**Kick-off: hand-operated globe valve for 2 in pipe**

Heating and plant fitters need a valve that shuts off and throttles water, oil, compressed air and low-pressure steam (up to 120 °C). It is not for drinking water. We plan 20,000 a year.

**Fit**
- Both ends in line, female Rp 2 to ISO 7-1. They must take the longest R 2 pipe end, 25.7 mm.
- At most 140 mm over the ends. Nothing may reach along the pipe beyond them, because other fittings start there.
- At most 170 mm from pipe axis to top when open, and 50 mm to either side of the stem axis.
- At most 2.6 kg. The pipes are clipped on both sides, so the valve isn't their support.

**Duty**
- 10 bar cold; shell test at 15 bar.
- Narrowest way through when open: at least 1,000 mm².
- Shut to open in five turns or fewer.
- At most 350 N of hand force at the wheel's rim to shut against 10 bar, also late in life.
- It must hold any setting against pressure and vibration.

**Upkeep**
- A weeping stem is cured with a spanner, with the pipe full.
- The working parts come out with the body left in the pipe.

**Cost**
- Factory cost of 25 euros at most.

We have turning, milling, presswork, welding and assembly in house. Our regular suppliers cover castings in iron, light alloy and copper alloys, forgings, mouldings in plastic and rubber, springs, cold-formed parts, plating, painting and standard hardware.

The designer's answer:

## What the hand and the pressure do

I take the seat's sealing circle as 42.4 mm across. At 10 bar the disc then bears π/4 × 42.4² × 1.0 = 1,400 N. I allow another 1,600 N to press metal on metal, so shutting needs 3,000 N.

A strong hand gives 350 N. On a wheel of 46 mm radius that is 16.1 N m. With a well-greased thread it could drive the stem down with about 7 kN, so the load path is sized for that.

## Getting the flow through a straight body

| Choice | Option | At the brief's limits | Result |
|---|---|---|---|
| Layout | Upright stem, stepped partition | Wheel reaches 46 mm along the pipe; the ends are at 61.5 mm | Chosen |
| | Stem leaning at 45° | Wheel reaches about 140 mm; the ends are at 70 mm | Overhangs the next fitting |
| Stem thread | Inside the bonnet, below the packing | 154.5 mm high | Chosen |
| | Outside, in a yoke | About 175 mm, with room to undo the packing nut | Too high |
| Seat | Cut in the body, metal disc | No soft part to age in steam | Chosen |
| | Rubber-faced disc | Seals with less force, but EPDM, the usual rubber for steam, swells in oil | Lost |
| Body | Cast round a core | Waterway comes nearly free | Chosen |
| | Cut from a block | 123 × 77 × 88.5 mm is 7 kg of brass, and no cutter reaches round the partition | Lost on cost |

Flow enters the left port, passes under the level part of the partition, rises through the seat and leaves on the right. A cast arrow shows the direction. With pressure under the disc, the packing is relieved when the valve is shut.

The length follows from the pipes. Two 26 mm threads and a partition 65 mm over its outer faces make 117 mm. Another 3 mm at each end gives 123 mm.

## Four turns and a 40 mm seat

The seat bore is 40 mm, or 1,257 mm². At 12 mm of lift, the narrowest way runs 9.4 mm from the seat's edge to a 34 mm circle on the disc's underside, which opens π × 38.2 × 9.4 = 1,130 mm². At 9 mm of lift it would be only about 800 mm².

A 3 mm pitch gives 12 mm in four turns; a 2 mm pitch would need six. I use Tr 18 × 3. Its lead angle is atan(3 / (π × 16.5)) = 3.3°, against a friction angle of 8.5° when greased, so pressure can't unwind it.

When shut, at least five full turns are engaged. At 7 kN they bear 7,000 / (5 × π × 16.5 × 1.5) = 18 MPa.

## A disc that finds its own seat

A disc fixed to the stem would grind round on the seat. Mine hangs on a 22 mm button with 0.3 mm of end play, held by a screwed disc nut. The button is domed by 0.5 mm, so it pushes in the middle and lets the disc rock. Seat and disc share a 30° cone, above the friction angle, so the disc doesn't jam.

The neck's 48.5 mm bore passes the 44 mm disc, so everything comes out with the bonnet.

## Keeping the stem dry outside

Three graphite rings, 13 × 21 × 4 mm, suit steam. A gland and an M30 × 1.5 packing nut squeeze them, with 2.5 mm left to take up. Fully open, a cone on the stem meets one in the bonnet. This stops the stem and takes pressure off the packing.

The bonnet screws into the neck with M50 × 1.5 at 120 N m. It seals on a faced land 3.5 mm wide, with a jointing paste that doesn't set. I estimate 14 kN of preload, so the land bears 14,000 / 599 = 23 MPa.

## Walls, and what the metal costs

Grey iron would rust at the seat and stem. Gunmetal would do, but costs more than brass and the duty doesn't ask for it. Leaded brass casts, forges and turns well, and drinking water is excluded.

The globe's wall is 4 mm; each further millimetre would add about 0.13 kg. The thinnest place is 2.6 mm, over the port thread at the waist. At the shell test it sees 1.5 × 29.8 / 2.6 = 17 MPa. The partition is 6 mm, because it carries the stem's thrust. Its stress at 7 kN is still to be worked out; if that is too high, it must be thicker.

## A wheel of sheet on a solid hub

A 92 mm wheel leaves only 4 mm for fingers on each side of the 100 mm strip. One of 88 mm would leave 6 mm, but with a quite dry thread it would need 15,700 / 44 = 357 N at the rim, 2% over the limit. Pressed sheet is cheap at 20,000 a year, once the tools are paid for.

Sheet 1.5 mm thick can't drive the stem's brass square directly: 16,100 / (4 × 4.2² × 1.5 / 3) gives about 460 MPa at the edges of the flats. A steel hub with 4 mm of full square brings that to about 170 MPa. The hub grips the sheet through a larger square, 14 mm across, and is riveted over.

## Pieces, materials and processes

| Piece | Material | Process | What it asks of the shape |
|---|---|---|---|
| Body | Brass CC754S | Sand cast on its side, one core; milled, bored, threaded | Draft, fillets, even walls |
| Bonnet | Brass CW617N | Hot forged, turned from both ends | Drafted hexagon, thread reliefs |
| Stem | Brass C360 | Turned from bar, square milled | Shank passes through the bonnet's thread |
| Disc | Brass C360 | Turned, flats milled, cone cut last | Run-out below the socket thread |
| Disc nut | Brass C360 | Hexagon bar, turned from both ends | Bore passes over the stem thread |
| Gland | Brass C360 | Turned, parted off | Slip fit |
| Packing nut | Brass C360 | Hexagon bar, bored and threaded | Run-out in the blind thread |
| Handwheel | Steel DC01, 1.5 mm | Blanked, drawn, trimmed, pierced; rim skimmed; powder coated | Generous radii, no undercut |
| Hub | Steel C10C | Cold formed, pierced, broached; coated with the wheel | No undercut |
| Name plate | Aluminium 1050-H14 | Pierced and blanked in one stroke | Flat |

Bought: three packing rings, an ISO 7089 M8 washer and an ISO 4032 M8 nut.

## Putting it together

1. Put the stem's button in the disc. Drop the disc nut over the stem and tighten it to 30 N m on a dry patch of thread locker. Check that the disc swivels.
2. Grease the stem thread and screw the stem up into the bonnet.
3. Add packing rings, gland and packing nut.
4. Screw this headwork into the body, with the disc raised.
5. Fit the riveted wheel and hub, name plate, washer and nut.
6. Adjust the packing, then test shell and seat.

## Check against the brief

- **Ports:** met; Rp 2, threaded 26 mm deep for a 25.7 mm pipe end.
- **Length:** met, 123 mm of the 140 allowed, with nothing beyond the ends.
- **Height:** met, 154.5 mm on the back seat, against 170.
- **Width:** met; the wheel reaches 46 mm from the axis, against 50.
- **Mass:** estimated at 2.3 kg; to be weighed.
- **10 bar and the 15 bar shell test:** the shell's strength is met, with 17 MPa at the thinnest wall against a yield strength of about 80 MPa; the partition's isn't shown yet. Tightness of the bonnet joint and of the seat, with air too, to be tested.
- **Steam at 120 °C:** to be tested, the thread locker above all.
- **Way through:** met on the back seat, 1,130 mm² at the disc against 1,000. Half a turn short of it, as drawn, the way is only about 970 mm², so the instructions must say to open fully, or the lift must grow; the passage under the partition is about 1,200 mm².
- **Turns:** met, four of at most five.
- **Hand force:** met by estimate when greased, but not shown for the worst case. Greased, I estimate 7 N m, or 150 N. With the grease washed out it is about 11 N m, or 240 N. Quite dry it is about 15.7 N m, or 15,700 / 46 = 341 N, only 9 N under the limit and still to be measured with thread and button degreased. This is the price of a thread that sits in the fluid. If it measures above 350 N, the stem needs a slimmer thread before release.
- **Holding a setting:** met against pressure by the lead angle; vibration to be tested.
- **Tightening the packing under pressure:** met, with 2.5 mm of travel.
- **Working parts out in place:** met; the 44 mm disc clears the 48.5 mm neck.
- **Cost:** not costed; to be worked out against the 25 euros before release. The cored body and sheet wheel serve it.

**Weak spots:** The pipes must stay clipped. A bending moment of 500 N m puts a nominal 65 MPa on the waist, and I expect local yielding from about 260 N m, still to be tested. The moment that fitting and clipped pipes put on it must be worked out first; if it is higher, the waist must be thicker. The seat is part of the body, so a badly cut seat must be recut or the body scrapped.

design.py (build123d, millimetres) builds the pieces and their assembly, and ends with product, the parts list, where each made piece names the folder of its shop programs. Its other words: bodies: what moves as one, the first standing still; joins: how the copies of a body hold; joints: a tree, each at 0 in the pose drawn; holds_by: the pair that keeps a setting, or hand, or load; stops: copies that meet at the end of a range; order: each copy with the way it comes from, and how far; show: about six seconds of the product at work; stands: false if it is held, hung or bolted down; mounted: what a wall, door or bench holds; set: formed after fitting; yearly: how many are made in a year; spec: the ratings, loads, sizes and flows of such a product; lead: screwed in along its way.

FILE: design.py
"""Brass globe valve, 2 in, 10 bar, drawn open. Flow is along +X, from under the disc. Its leaded brass is not for drinking water."""

from math import ceil, radians, tan

from build123d import *


LEAD_IN, CHAMFER = 1, 0.5  # on male threads and on other edges
HEX_CHAMFER = 30  # angle at the corners of turned hexagons

# Body; its origin is where the pipe axis (X) meets the stem axis (Z)
LENGTH = 123
END_AF = 65
END_LENGTH = 21
END_R = 38  # the round that the hexagon's flats are cut from
END_CHAMFER, END_ROUND = 1.5, 2.5  # at the outer and inner ends of its corners
END_DRAFT = 5
GLOBE_R = 38.5
WAIST_R = 31.3
WAIST_FILLET = 3
WAIST_X = 37.5  # where the flats run out
NECK_D = 58
NECK_TOP = 50
NECK_FILLET = 6
ARROW = [(15, 0), (7, 5), (6, 1.8), (-1, 1.8), (-3, 4.5), (-13.5, 4.5), (-9, 0)]  # upper half of the flow arrow
ARROW_Z = 1
ARROW_RELIEF = 1
PORT_D, PORT_MINOR, PORT_PITCH = 59.614, 56.656, 25.4 / 11  # ISO 7-1 Rp 2
PORT_THREAD, PORT_BORE = 26, 28  # the longest R 2 pipe end goes 25.7 in
WALL = 4
PORT_CORE_D, NECK_CORE_D, SEAT_CORE_D = 53, 45, 36.5
PARTITION_X, PARTITION_WALL, PARTITION_BEND = 29.5, 6, 6.5  # it carries the stem's thrust
DECK_Z = -2.5  # middle of the partition's level part
CORE_FILLET = 2.5
NECK_THREAD_D, FINE_PITCH = 50, 1.5  # M50 x 1.5
NECK_THREAD, NECK_BORE = 15, 27
SEAT_D, SEAT_TOP_D, SEAT_BOSS_D = 40, 42.4, 45
SEAT_Z, SEAT_ANGLE = 2, 30  # seat and back seat have the same angle

# Bonnet; its origin is on the face that bears on the neck. Tightened to 120 N m, it seals there metal on metal, with a paste that doesn't set
FLANGE_D, FLANGE_RIM, FLANGE_HEIGHT, FLANGE_FLAT_D = 63, 4.2, 6, 42
FLANGE_ROUND = 1.5
BONNET_AF, BONNET_DRAFT = 34, 1.5
BONNET_FILLET = 1  # at the root of the forged hexagon
BONNET_TURN = 19  # of its front corner, as tightened
COVE_Z, COVE_R = 23, 4
COLLAR_D, COLLAR_TOP = 30, 28.5  # the collar goes on as the M30 x 1.5 thread
COLLAR_GROOVE = 1  # at the end of that thread
BONNET_TOP = 44
SPIGOT = 12.5
RELIEF, RELIEF_DEPTH = 2.5, 1.1  # behind the fine threads
DRIVE_D, DRIVE_PITCH, DRIVE_ANGLE = 18, 3, 30  # trapezoidal stem thread Tr 18 x 3, which locks itself
DRIVE_CLEAR, STEM_GROOVE, BONNET_GROOVE = 0.25, 1.1, 1  # room at its roots, and their widths
CHAMBER_D, CHAMBER_FROM, CHAMBER_TO = 19, 16, 22  # that thread runs out into it; packed with waterproof grease
BACK_SEAT_Z = 28.5
GUIDE_D = 13.2
BOX_D, BOX_FLOOR = 21, 30  # stuffing box

# Packing, gland and packing nut
RINGS, RING_HEIGHT, RING_SPREAD = 3, 3.5, 0.25  # 4 mm rings as squeezed, pressing on stem and bore
GLAND_D, GLAND_FLANGE_D, GLAND_FLANGE = BOX_D - 0.15, 26, 2
NUT_AF, NUT_HEIGHT, NUT_Z, NUT_TOP_D, NUT_FOOT_D = 36, 20, 32, 27, 33
NUT_TURN = 13  # of its front corner, as tightened
NUT_BORE, NUT_THREAD, NUT_HOLE = 17, 14.5, 13.5

# Disc; its origin is on the circle that meets the seat's top edge
DISC_D, DISC_NOSE, DISC_RIM = 44, 3, 4
DISC_CROWN, DISC_CROWN_D = 3, 12  # stiffens the floor under the stem
DISC_BOSS_D, DISC_TOP, DISC_FILLET = 34, 16.5, 1.5
DISC_AF, DISC_FLATS = 30, 10  # two flats hold it against its nut
SOCKET_D, SOCKET_FLOOR, SOCKET_THREAD = 24, 3, 11  # M24 x 1.5
DISC_NUT_AF, DISC_NUT_HEAD, DISC_NUT_BORE = 27, 5, 18.5
END_PLAY = 0.3  # of the button under the disc nut
TURNS, BACKED_OFF = 4, 0.5  # seat to back seat; left half a turn short of the back seat

# Stem; its origin is on the face of its button
STEM_D = 13
BUTTON_D, BUTTON = 22, 4.5
DOME = 0.5  # the button bears on its middle alone, so that the disc can rock and swivel
STEM_CORE_D, DRIVE_FROM, DRIVE_TO = 14.4, 15, 51.5
SQUARE_AF, SQUARE = 9.96, 6.5  # a close fit in the hub; a cone leads it in
TIP_D, TIP_PITCH, TIP, TIP_RELIEF_D, TIP_RELIEF = 8, 1.25, 17.5, 6.2, 2  # M8; its nut is tightened to 5 N m

# Handwheel, of pressed sheet, and its hub; the origin of both is on the face that bears on the stem's shoulder
WHEEL_Z = 135.5
WHEEL_D, WHEEL_TOP, SHOULDER_R = 92, 17.5, 15.5
SHEET = 1.5
HUB_D, HUB_BOSS = 19, 4.5
HUB_LIP, HUB_ROUND, HUB_RECESS_D = 1, 1, 15  # the rounded lip on its underside
FLOOR_AF, FLOOR_CORNER = 14, 1.5  # the square hole in the sheet, which the hub's spigot fills
HUB_HEAD = 0.8  # height and overhang of the spigot's riveted end
FLOOR_D, FLOOR_R = 23, 2
DISH_ANGLE, CROWN_R = 42, 5
FLUTES, FLUTE_R, FLUTE_DEPTH, FLUTE_LEAN, FLUTE_BLEND = 6, 25, 8, 5, 7
RIM_Z, RIM_SLOPE = 2, 20  # at the lobes; the rim hangs lower in the flutes
HOLE_AF, HOLE_CORNER = 10, 0.8
PLATE_D, PLATE, PLATE_HOLE = 23, 0.8, 8.4  # name plate
WASHER_D, WASHER_BORE, WASHER = 16, 8.4, 1.6  # ISO 7089 M8
M8_AF, M8_HEIGHT = 13, 6.8  # ISO 4032

STROKE = TURNS * DRIVE_PITCH
SEAT_SLOPE = tan(radians(SEAT_ANGLE))
SEAT_BEVEL = (SEAT_TOP_D - SEAT_D) / 2 / SEAT_SLOPE
HEX_SLOPE = tan(radians(HEX_CHAMFER))
DISC_Z = SEAT_Z + STROKE - BACKED_OFF * DRIVE_PITCH
STEM_Z = DISC_Z + SOCKET_FLOOR
STEM_SHOULDER = WHEEL_Z - STEM_Z
DRIVE_DEPTH = DRIVE_PITCH / 2 + DRIVE_CLEAR
DRIVE_MESH = STEM_Z + DRIVE_FROM - NECK_TOP + DRIVE_PITCH * (180 + BONNET_TURN - 90) / 360  # the bonnet's groove starts at the stem's first ridge
STEM_CONE = NECK_TOP + BACK_SEAT_Z - (SEAT_Z + SOCKET_FLOOR + STROKE) + (GUIDE_D - STEM_D) / 2 / SEAT_SLOPE
FLOOR_Z = HUB_BOSS + SHEET
HUB_HEIGHT = FLOOR_Z + HUB_HEAD
SQUARE_LEAD = (STEM_D - TIP_D) / 2
DOME_R = (BUTTON_D**2 / 4 + DOME**2) / (2 * DOME)
DISC_NUT_SPIGOT = DISC_TOP - SOCKET_FLOOR - BUTTON - END_PLAY
GLAND_Z = BOX_FLOOR + RINGS * RING_HEIGHT
GLAND_HEIGHT = NUT_Z + NUT_BORE - GLAND_Z
BOTTOM = (Align.CENTER, Align.CENTER, Align.MIN)
TOP = (Align.CENTER, Align.CENTER, Align.MAX)


def section(points, rounds=None):
    """A closed sketch in the XZ plane; rounds gives the radius at a corner by its number."""
    with BuildSketch() as sketch:
        Polygon(*points, align=None)
        for corner, radius in (rounds or {}).items():
            fillet(sketch.vertices().sort_by_distance(points[corner])[0], radius)
    return Plane.XZ * sketch.sketch


def make_body_outside(stock=0):
    """Globe, hexagon ends, neck and flow arrow; stock is added on the flats, and twice that on the three faces."""
    end, inner, rim = LENGTH / 2 + 2 * stock, LENGTH / 2 - END_LENGTH, END_R + 1.2 * stock
    root = inner - (END_R - WAIST_R) * tan(radians(END_DRAFT))
    with BuildPart() as globe:
        with BuildSketch() as profile:
            with BuildLine():
                ThreePointArc((-root, WAIST_R), (0, GLOBE_R), (root, WAIST_R))
                for side in (1, -1):
                    Polyline((side * root, WAIST_R), (side * inner, rim), (side * end, rim), (side * end, 0))
                Line((-end, 0), (end, 0))
            make_face()
            fillet(profile.vertices().filter_by(lambda v: abs(v.Y - WAIST_R) < 0.01), WAIST_FILLET)
            fillet(profile.vertices().filter_by(lambda v: abs(abs(v.X) - inner) + abs(v.Y - rim) < 0.01), END_ROUND + 1.4 * stock)
        revolve(axis=Axis.X)
    with BuildPart() as arrow:
        with BuildSketch(Plane.XZ.offset(GLOBE_R - 3 * ARROW_RELIEF)):
            with Locations((0, ARROW_Z)):
                Polygon(*ARROW, *[(x, -z) for x, z in ARROW[-2:0:-1]], align=None)
        extrude(amount=5 * ARROW_RELIEF, taper=END_DRAFT)
        add(globe.part.moved(Pos(Y=-ARROW_RELIEF)), mode=Mode.INTERSECT)
    with BuildPart() as body:
        add(globe.part)
        with BuildSketch(Plane.YZ.offset(WAIST_X), Plane.YZ.offset(-end)):
            Circle(rim + 1)
            RegularPolygon(END_AF / 2 + stock, 6, major_radius=False, rotation=30, mode=Mode.SUBTRACT)
        extrude(amount=end - WAIST_X, mode=Mode.SUBTRACT)
        Cylinder(NECK_D / 2, NECK_TOP + 2 * stock, align=BOTTOM)
        fillet(body.edges(Select.NEW), NECK_FILLET)
        add(arrow.part)
    return body.part


def make_waterway(stock=0):
    """The cored room on both sides of the Z-shaped partition, with stock on the seat's face."""
    end, inner, port = LENGTH / 2, LENGTH / 2 - END_LENGTH, PORT_CORE_D / 2
    with BuildPart() as room:
        with BuildSketch():
            with BuildLine():
                ThreePointArc((-inner, port), (0, GLOBE_R - WALL), (inner, port))
                Polyline((inner, port), (end, port), (end, 0), (-end, 0), (-end, port), (-inner, port))
            make_face()
        revolve(axis=Axis.X)
        with BuildSketch(Plane.XZ):
            with BuildLine() as middle:
                FilletPolyline((-PARTITION_X, GLOBE_R), (-PARTITION_X, DECK_Z), (PARTITION_X, DECK_Z), (PARTITION_X, -GLOBE_R), radius=PARTITION_BEND)
                offset(middle.line, PARTITION_WALL / 2)
            make_face()
        extrude(amount=GLOBE_R, both=True, mode=Mode.SUBTRACT)
        fillet(room.edges(Select.NEW), CORE_FILLET)
        with Locations((0, 0, DECK_Z)):
            Cone(SEAT_BOSS_D / 2 + SEAT_Z - DECK_Z, SEAT_BOSS_D / 2 - stock, SEAT_Z + stock - DECK_Z, align=BOTTOM, mode=Mode.SUBTRACT)
            Cylinder(SEAT_CORE_D / 2, 4 * PARTITION_WALL)
        with Locations((0, 0, NECK_TOP)):
            Cylinder(NECK_CORE_D / 2, NECK_TOP - GLOBE_R / 3, align=TOP)
    return room.part


def threaded_mouth(d, minor, thread, bore):
    """Half section of a female thread that opens upward at z = 0, with its lead-in and run-out."""
    return [(0, 0), (d / 2 + CHAMFER, 0), (d / 2, -CHAMFER), (d / 2, -thread), (minor / 2, -thread), (minor / 2, -bore), (0, -bore)]


def make_body():
    with BuildPart() as port:
        add(section(threaded_mouth(PORT_D, PORT_MINOR, PORT_THREAD, PORT_BORE)))
        add(section([(END_R - END_CHAMFER, 0), (END_R + END_CHAMFER, 0), (END_R + END_CHAMFER, -2 * END_CHAMFER)]))
        revolve(axis=Axis.Z)
    with BuildPart() as body:
        add(make_body_outside())
        add(make_waterway(), mode=Mode.SUBTRACT)
        with Locations(Rot(Y=90) * Pos(Z=LENGTH / 2), Rot(Y=-90) * Pos(Z=LENGTH / 2)):
            add(port.part, mode=Mode.SUBTRACT)
        add(Pos(Z=NECK_TOP) * section(threaded_mouth(NECK_THREAD_D, NECK_THREAD_D - FINE_PITCH, NECK_THREAD, NECK_BORE)))
        add(section([(0, SEAT_Z), (SEAT_TOP_D / 2, SEAT_Z), (SEAT_D / 2, SEAT_Z - SEAT_BEVEL),
                     (SEAT_D / 2, DECK_Z - PARTITION_WALL), (0, DECK_Z - PARTITION_WALL)]))
        revolve(axis=Axis.Z, mode=Mode.SUBTRACT)
    return body.part


def drive_grooves(root, mouth, width, start, end):
    """The turns of the stem thread's groove from start to end; it is so wide at the radius root and opens toward the radius mouth."""
    flare = width / 2 + abs(mouth - root) * tan(radians(DRIVE_ANGLE / 2))
    with BuildPart() as groove:
        with BuildLine():
            Helix(DRIVE_PITCH, DRIVE_PITCH, root)
        add(section([(root, -width / 2), (root, width / 2), (mouth, flare), (mouth, -flare)]))
        sweep(is_frenet=True)
    return [Pos(Z=start + turn * DRIVE_PITCH) * groove.part for turn in range(-1, ceil((end + width - start) / DRIVE_PITCH))]


def make_bonnet_hexagon(top):
    """The forged hexagon with its draft and root fillet, on a pad of the flange."""
    with BuildPart() as hexagon:
        with Locations((0, 0, FLANGE_HEIGHT)):
            Cylinder(FLANGE_FLAT_D / 2, FLANGE_RIM, align=TOP)
        with BuildSketch(Plane.XY.offset(FLANGE_HEIGHT)):
            RegularPolygon(BONNET_AF / 2, 6, major_radius=False)
        extrude(amount=top - FLANGE_HEIGHT, taper=BONNET_DRAFT)
        fillet(hexagon.faces().filter_by(Plane.XY).sort_by(Axis.Z)[1].inner_wires()[0].edges(), BONNET_FILLET)
    return hexagon.part


def make_bonnet():
    spigot, flange, collar, flat = NECK_THREAD_D / 2, FLANGE_D / 2, COLLAR_D / 2, FLANGE_FLAT_D / 2
    core, guide, chamber = (DRIVE_D - DRIVE_PITCH) / 2, GUIDE_D / 2, CHAMBER_D / 2
    with BuildPart() as bonnet:
        add(make_bonnet_hexagon(COLLAR_TOP))
        add(section([(0, -SPIGOT), (spigot - LEAD_IN, -SPIGOT), (spigot, LEAD_IN - SPIGOT), (spigot, -RELIEF),
                     (spigot - RELIEF_DEPTH, -RELIEF), (spigot - RELIEF_DEPTH, 0), (flange - CHAMFER, 0), (flange, CHAMFER),
                     (flange, FLANGE_RIM), (flat, FLANGE_HEIGHT), (0, FLANGE_HEIGHT)], {8: FLANGE_ROUND}))
        add(section([(0, COLLAR_TOP), (collar - RELIEF_DEPTH, COLLAR_TOP), (collar - RELIEF_DEPTH, COLLAR_TOP + COLLAR_GROOVE),
                     (collar, COLLAR_TOP + COLLAR_GROOVE), (collar, BONNET_TOP - LEAD_IN), (collar - LEAD_IN, BONNET_TOP), (0, BONNET_TOP)]))
        revolve(axis=Axis.Z)
        # collar, with a cove that runs out over the hexagon's corners
        add(section([(collar, COLLAR_TOP), (collar, COVE_Z), (flat, COVE_Z - (flat - collar) * HEX_SLOPE), (flat, COLLAR_TOP)], {1: COVE_R}))
        # stem thread, chamber, back seat, guide and stuffing box
        add(section([(0, -SPIGOT), (DRIVE_D / 2 + CHAMFER, -SPIGOT), (core, DRIVE_PITCH / 2 + CHAMFER - SPIGOT), (core, CHAMBER_FROM),
                     (chamber, CHAMBER_FROM), (chamber, CHAMBER_TO), (core, CHAMBER_TO),
                     (core, BACK_SEAT_Z - (core - guide) / SEAT_SLOPE), (guide, BACK_SEAT_Z), (guide, BOX_FLOOR), (BOX_D / 2, BOX_FLOOR),
                     (BOX_D / 2, BONNET_TOP - CHAMFER), (BOX_D / 2 + CHAMFER, BONNET_TOP), (0, BONNET_TOP)]))
        revolve(axis=Axis.Z, mode=Mode.SUBTRACT)
        for groove in drive_grooves(core + DRIVE_DEPTH, core - CHAMFER, BONNET_GROOVE, DRIVE_MESH, CHAMBER_FROM):
            add(groove, mode=Mode.SUBTRACT)
    return bonnet.part


def make_stem():
    """From below: domed button, neck, drive thread, back-seat cone, shank, square and nut thread."""
    button, core, drive, shank, tip = BUTTON_D / 2, STEM_CORE_D / 2, DRIVE_D / 2, STEM_D / 2, TIP_D / 2
    square_top, top = STEM_SHOULDER + SQUARE, STEM_SHOULDER + TIP
    with BuildPart() as stem:
        with BuildSketch(Plane.XZ):
            with Locations((0, DOME_R)):
                Circle(DOME_R)
            Rectangle(button, BUTTON, align=Align.MIN, mode=Mode.INTERSECT)
        add(section([(0, BUTTON), (core, BUTTON),
                     (core, DRIVE_FROM), (drive, DRIVE_FROM + LEAD_IN), (drive, DRIVE_TO - LEAD_IN), (core, DRIVE_TO),
                     (core, STEM_CONE - (core - shank) / SEAT_SLOPE), (shank, STEM_CONE), (shank, square_top - SQUARE_LEAD), (tip, square_top),
                     (TIP_RELIEF_D / 2, square_top), (TIP_RELIEF_D / 2, square_top + TIP_RELIEF), (tip, square_top + TIP_RELIEF),
                     (tip, top - LEAD_IN), (tip - LEAD_IN, top), (0, top)]))
        revolve(axis=Axis.Z)
        for groove in drive_grooves(drive - DRIVE_DEPTH, drive + CHAMFER, STEM_GROOVE, DRIVE_FROM, DRIVE_TO):
            add(groove, mode=Mode.SUBTRACT)
        with BuildSketch(Plane.XY.offset(STEM_SHOULDER)):
            Circle(STEM_D)
            Rectangle(SQUARE_AF, SQUARE_AF, mode=Mode.SUBTRACT)
        extrude(amount=SQUARE, mode=Mode.SUBTRACT)
    return stem.part


def make_disc():
    """A seating cone, with spanner flats and a threaded socket in which the stem's button swivels."""
    seat, rim, boss = SEAT_TOP_D / 2, DISC_D / 2, DISC_BOSS_D / 2
    with BuildPart() as disc:
        add(section([(0, -DISC_NOSE - DISC_CROWN), (DISC_CROWN_D / 2, -DISC_NOSE - DISC_CROWN),
                     (seat - DISC_NOSE * SEAT_SLOPE, -DISC_NOSE), (rim, (rim - seat) / SEAT_SLOPE), (rim, DISC_RIM),
                     (boss, DISC_RIM + LEAD_IN), (boss, DISC_TOP - CHAMFER), (boss - CHAMFER, DISC_TOP), (0, DISC_TOP)], {5: DISC_FILLET}))
        revolve(axis=Axis.Z)
        add(Pos(Z=DISC_TOP) * section(threaded_mouth(SOCKET_D, SOCKET_D - FINE_PITCH, SOCKET_THREAD, DISC_TOP - SOCKET_FLOOR)))
        revolve(axis=Axis.Z, mode=Mode.SUBTRACT)
        with BuildSketch(Plane.XY.offset(DISC_TOP)):
            Circle(DISC_D)
            Rectangle(DISC_D, DISC_AF, mode=Mode.SUBTRACT)
        extrude(amount=-DISC_FLATS, mode=Mode.SUBTRACT)
    return disc.part


def make_disc_nut():
    """Its origin is on the face that bears on the disc."""
    bore, thread, flat = DISC_NUT_BORE / 2, SOCKET_D / 2, DISC_NUT_AF / 2
    with BuildPart() as nut:
        add(section([(bore, -DISC_NUT_SPIGOT), (thread - LEAD_IN, -DISC_NUT_SPIGOT), (thread, LEAD_IN - DISC_NUT_SPIGOT), (thread, -RELIEF),
                     (thread - RELIEF_DEPTH, -RELIEF), (thread - RELIEF_DEPTH, 0), (flat + 3, 0), (flat + 3, DISC_NUT_HEAD - 4 * HEX_SLOPE),
                     (flat - 1, DISC_NUT_HEAD), (bore, DISC_NUT_HEAD)]))
        revolve(axis=Axis.Z)
        with BuildSketch():
            RegularPolygon(flat, 6, major_radius=False)
        extrude(amount=DISC_TOP, both=True, mode=Mode.INTERSECT)
    return nut.part


def make_gland():
    with BuildPart() as gland:
        Cylinder(GLAND_D / 2, GLAND_HEIGHT, align=BOTTOM)
        with Locations((0, 0, GLAND_HEIGHT)):
            Cylinder(GLAND_FLANGE_D / 2, GLAND_FLANGE, align=TOP)
        chamfer(gland.edges().filter_by(GeomType.CIRCLE).sort_by(Axis.Z)[0], CHAMFER)
        Hole(GUIDE_D / 2)
    return gland.part


def make_packing_nut():
    foot, top, rim = NUT_FOOT_D / 2, NUT_TOP_D / 2, NUT_AF / 2 + 3
    with BuildPart() as nut:
        add(section([(0, 0), (foot, 0), (rim, (rim - foot) * HEX_SLOPE), (rim, NUT_HEIGHT - (rim - top) * HEX_SLOPE), (top, NUT_HEIGHT), (0, NUT_HEIGHT)]))
        revolve(axis=Axis.Z)
        with BuildSketch():
            RegularPolygon(NUT_AF / 2, 6, major_radius=False)
        extrude(amount=NUT_HEIGHT, mode=Mode.INTERSECT)
        add(Rot(X=180) * section(threaded_mouth(COLLAR_D, COLLAR_D - FINE_PITCH, NUT_THREAD, NUT_BORE)))
        revolve(axis=Axis.Z, mode=Mode.SUBTRACT)
        Hole(NUT_HOLE / 2)
    return nut.part


def make_wheel_form(inset):
    """All that lies under the sheet's top face (inset 0) or under its underside (inset SHEET): dish, shoulder and finger flutes."""
    shift, rim, foot = inset * tan(radians(DISH_ANGLE / 2)), WHEEL_D / 2 - inset, -WHEEL_TOP / 2
    crown = FLOOR_D / 2 + (WHEEL_TOP - FLOOR_Z) / tan(radians(DISH_ANGLE))
    with BuildPart() as form:
        add(section([(0, FLOOR_Z - inset), (FLOOR_D / 2 + shift, FLOOR_Z - inset), (crown + shift, WHEEL_TOP - inset), (rim, WHEEL_TOP - inset),
                     (rim, foot), (0, foot)], {1: FLOOR_R + inset, 2: CROWN_R - inset, 3: SHOULDER_R - inset}))
        revolve(axis=Axis.Z)
        with PolarLocations(WHEEL_D / 2 - FLUTE_DEPTH + FLUTE_R, FLUTES, start_angle=180 / FLUTES):
            Cylinder(FLUTE_R + inset, 3 * WHEEL_TOP, rotation=(0, -FLUTE_LEAN, 0), mode=Mode.SUBTRACT)
        fillet(form.edges(Select.NEW).filter_by(lambda e: e.center().Z > foot + 0.01), FLUTE_BLEND - inset)
    return form.part


def make_rim_trim():
    """The cone below which the drawn skirt is trimmed away."""
    with BuildPart() as trim:
        add(section([(0, -WHEEL_TOP), (0, RIM_Z - WHEEL_D / 2 * tan(radians(RIM_SLOPE))),
                     (WHEEL_D, RIM_Z + WHEEL_D / 2 * tan(radians(RIM_SLOPE))), (WHEEL_D, -WHEEL_TOP)]))
        revolve(axis=Axis.Z)
    return trim.part


def make_handwheel():
    with BuildPart() as wheel:
        add(make_wheel_form(0))
        add(make_wheel_form(SHEET), mode=Mode.SUBTRACT)
        add(make_rim_trim(), mode=Mode.SUBTRACT)
        with BuildSketch():
            RectangleRounded(FLOOR_AF, FLOOR_AF, FLOOR_CORNER)
        extrude(amount=WHEEL_TOP, mode=Mode.SUBTRACT)
    return wheel.part

def make_hub_boss():
    """The round part of the hub, with its lip and the square hole for the stem."""
    recess, rim = HUB_RECESS_D / 2, HUB_D / 2
    with BuildPart() as boss:
        add(section([(0, 0), (recess - CHAMFER, 0), (recess, -HUB_LIP), (rim, -HUB_LIP), (rim, HUB_BOSS), (0, HUB_BOSS)], {3: HUB_ROUND}))
        revolve(axis=Axis.Z)
        with BuildSketch():
            RectangleRounded(HOLE_AF, HOLE_AF, HOLE_CORNER)
        extrude(amount=HUB_BOSS, mode=Mode.SUBTRACT)
    return boss.part


def spigot_section(grown):
    """The hub's square spigot round its hole, so much larger a side than the hole in the sheet."""
    with BuildSketch() as sketch:
        RectangleRounded(FLOOR_AF + 2 * grown, FLOOR_AF + 2 * grown, FLOOR_CORNER + grown)
        RectangleRounded(HOLE_AF, HOLE_AF, HOLE_CORNER, mode=Mode.SUBTRACT)
    return sketch.sketch


def make_hub():
    """Its square spigot takes the hand's torque from the sheet, and is riveted over on it."""
    with BuildPart() as hub:
        add(make_hub_boss())
        extrude(Pos(Z=HUB_BOSS) * spigot_section(0), SHEET)
        extrude(Pos(Z=FLOOR_Z) * spigot_section(HUB_HEAD), HUB_HEAD)
    return hub.part


def make_ring(d, bore, thickness):
    with BuildPart() as ring:
        Cylinder(d / 2, thickness, align=BOTTOM)
        Hole(bore / 2)
    return ring.part


def make_name_plate():
    return make_ring(PLATE_D, PLATE_HOLE, PLATE)


def make_wheel_nut():
    with BuildPart() as nut:
        with BuildSketch():
            RegularPolygon(M8_AF / 2, 6, major_radius=False)
        extrude(amount=M8_HEIGHT)
        Hole(TIP_D / 2)
    return nut.part


def at(z, turn=0):
    """A place on the stem axis, z above the pipe axis."""
    return Location((0, 0, GLOBE_R + z), (0, 0, turn))


if __name__ == "__main__":
    packing = make_ring(BOX_D + 2 * RING_SPREAD, STEM_D - 2 * RING_SPREAD, RING_HEIGHT)
    assembly = Compound(children=[
        at(0) * make_body(),  # Body-1
        at(NECK_TOP, BONNET_TURN - 90) * make_bonnet(),  # Bonnet-1
        at(STEM_Z) * make_stem(),  # Stem-1
        at(DISC_Z) * make_disc(),  # Disc-1
        at(DISC_Z + DISC_TOP) * make_disc_nut(),  # Disc nut-1
        *[at(NECK_TOP + BOX_FLOOR + k * RING_HEIGHT) * packing for k in range(RINGS)],  # Packing ring
        at(NECK_TOP + GLAND_Z) * make_gland(),  # Gland-1
        at(NECK_TOP + NUT_Z, NUT_TURN - 90) * make_packing_nut(),  # Packing nut-1
        at(WHEEL_Z) * make_handwheel(),  # Handwheel-1
        at(WHEEL_Z) * make_hub(),  # Hub-1
        at(WHEEL_Z + HUB_HEIGHT) * make_name_plate(),  # Name plate-1
        at(WHEEL_Z + HUB_HEIGHT + PLATE) * make_ring(WASHER_D, WASHER_BORE, WASHER),  # Washer-1
        at(WHEEL_Z + HUB_HEIGHT + PLATE + WASHER) * make_wheel_nut(),  # Wheel nut-1
    ])


def thread(male, d, pitch, start, end, axis=(0, 0, 1)):
    return {"male": male, "d": d, "pitch": pitch, "from": [start * v for v in axis], "to": [end * v for v in axis]}


UP, DOWN = [0, 0, 1], [0, 0, -1]
SHUT, OPEN = 360 * (BACKED_OFF - TURNS), 360 * BACKED_OFF
product = {
    "name": "Brass globe valve, 2 in",
    "yearly": 20000,
    "pieces": {
        "Body": {"folder": "body", "material": "brass CC754S", "finish": "brass",
                 "threads": [thread(False, NECK_THREAD_D, FINE_PITCH, NECK_TOP, NECK_TOP - NECK_THREAD),
                             *[thread(False, PORT_D, PORT_PITCH, LENGTH / 2, LENGTH / 2 - PORT_THREAD, (side, 0, 0)) for side in (1, -1)]]},
        "Bonnet": {"folder": "bonnet", "material": "brass CW617N", "finish": "brass",
                   "threads": [thread(True, NECK_THREAD_D, FINE_PITCH, -SPIGOT, -RELIEF),
                               thread(True, COLLAR_D, FINE_PITCH, BONNET_TOP, COLLAR_TOP + COLLAR_GROOVE)]},
        "Stem": {"folder": "stem", "material": "brass C360", "finish": "brass",
                 "threads": [thread(True, TIP_D, TIP_PITCH, STEM_SHOULDER + SQUARE + TIP_RELIEF, STEM_SHOULDER + TIP)]},
        "Disc": {"folder": "disc", "material": "brass C360", "finish": "brass",
                 "threads": [thread(False, SOCKET_D, FINE_PITCH, DISC_TOP, DISC_TOP - SOCKET_THREAD)]},
        "Disc nut": {"folder": "disc_nut", "material": "brass C360", "finish": "brass",
                     "threads": [thread(True, SOCKET_D, FINE_PITCH, -DISC_NUT_SPIGOT, -RELIEF)]},
        "Packing ring": {"bought": "braided graphite packing ring 13 x 21 x 4", "material": "graphite fabric", "finish": "dark grey plastic", "grams": 1.3},
        "Gland": {"folder": "gland", "material": "brass C360", "finish": "brass"},
        "Packing nut": {"folder": "packing_nut", "material": "brass C360", "finish": "brass",
                        "threads": [thread(False, COLLAR_D, FINE_PITCH, 0, NUT_THREAD)]},
        # Wheel and hub are powder coated as one after riveting
        "Handwheel": {"folder": "handwheel", "material": "steel DC01", "finish": "#a3231c paint"},
        "Hub": {"folder": "hub", "material": "cold-heading steel C10C", "finish": "#a3231c paint", "set": True},
        "Washer": {"bought": "ISO7089 M8"},
        "Name plate": {"folder": "name_plate", "material": "aluminium 1050-H14", "finish": "aluminium"},
        "Wheel nut": {"bought": "ISO4032 M8"},
    },
    # Packing nut and gland stand as set; in service they can be screwed 2.5 mm further down
    "bodies": {"housing": ["Body-1"],
               "spindle": ["Stem-1", "Handwheel-1", "Hub-1", "Washer-1", "Name plate-1", "Wheel nut-1"],
               "disc": ["Disc-1", "Disc nut-1"]},
    "joins": [["Hub-1", "Handwheel-1", "stake"],  # the square spigot is riveted over
              ["Disc nut-1", "Disc-1", "glue"]],  # tightened to 30 N m on a dry patch of thread locker, which can't run into the swivel
    "joints": [{"name": "valve", "type": "screw", "on": "housing", "moves": "spindle", "at": [0, 0, GLOBE_R + NECK_TOP], "axis": UP,
                "pitch": DRIVE_PITCH, "range": [SHUT, OPEN], "holds_by": ["Packing ring-2", "Stem-1"]},
               # The disc also has 0.3 mm of end play and rocks about a degree to find its seat
               {"name": "swivel", "type": "hinge", "on": "spindle", "moves": "disc", "at": [0, 0, GLOBE_R + STEM_Z + BUTTON / 2], "axis": UP}],
    "stops": [{"joint": "valve", "at": SHUT, "between": ["Disc-1", "Body-1"]},
              {"joint": "valve", "at": OPEN, "between": ["Stem-1", "Bonnet-1"]}],
    "order": [{"group": "wheel", "steps": [{"put": ["Handwheel-1"]}, {"put": ["Hub-1"], "from": DOWN, "travel": 15}]},
              {"put": ["Body-1"]},
              {"group": "headwork", "steps": [
                  {"put": ["Stem-1"]},
                  {"put": ["Disc-1"], "from": DOWN, "travel": 20},
                  {"put": ["Disc nut-1"], "from": UP, "travel": 130},
                  {"put": ["Bonnet-1"], "from": UP, "travel": 120, "lead": DRIVE_PITCH, "at": [0, 0, 0]},
                  *[{"put": [f"Packing ring-{k + 1}"], "from": UP, "travel": 75} for k in range(RINGS)],
                  {"put": ["Gland-1"], "from": UP, "travel": 65},
                  {"put": ["Packing nut-1"], "from": UP, "travel": 70}]},
              {"put": ["@headwork"], "from": UP, "travel": 45},
              *[{"put": [copy], "from": UP, "travel": 25} for copy in ("@wheel", "Name plate-1", "Washer-1", "Wheel nut-1")]],
    "show": [{"move": {"valve": SHUT}, "seconds": 3}, {"move": {"valve": 0}, "seconds": 3}],
    "stands": False,
    "mounted": ["Body-1"],
    "spec": {"size": [LENGTH, None, GLOBE_R + WHEEL_Z + TIP],
             "mates": [["Body-1", "Rp2"]],
             "loads": [{"in": "Body-1", "bar": 10},
                       {"joint": "valve", "newton_metres": 16},  # a hand's full force; seating takes 7, or 11 without grease
                       {"on": "Handwheel-1", "newtons": 200, "way": DOWN, "at": [WHEEL_D / 3, 0, GLOBE_R + WHEEL_Z + WHEEL_TOP]}],
             "work": [{"drive": "valve", "by": "hand", "out": "valve", "travel": STROKE, "newtons": 3000}],  # 1400 against the pressure, 1600 to seal
             "flows": [{"of": "water", "bar": 10, "in": [5 - LENGTH / 2, 0, GLOBE_R], "out": [LENGTH / 2 - 5, 0, GLOBE_R],
                        "open": {"valve": OPEN}, "shut": {"valve": SHUT}}]},
}
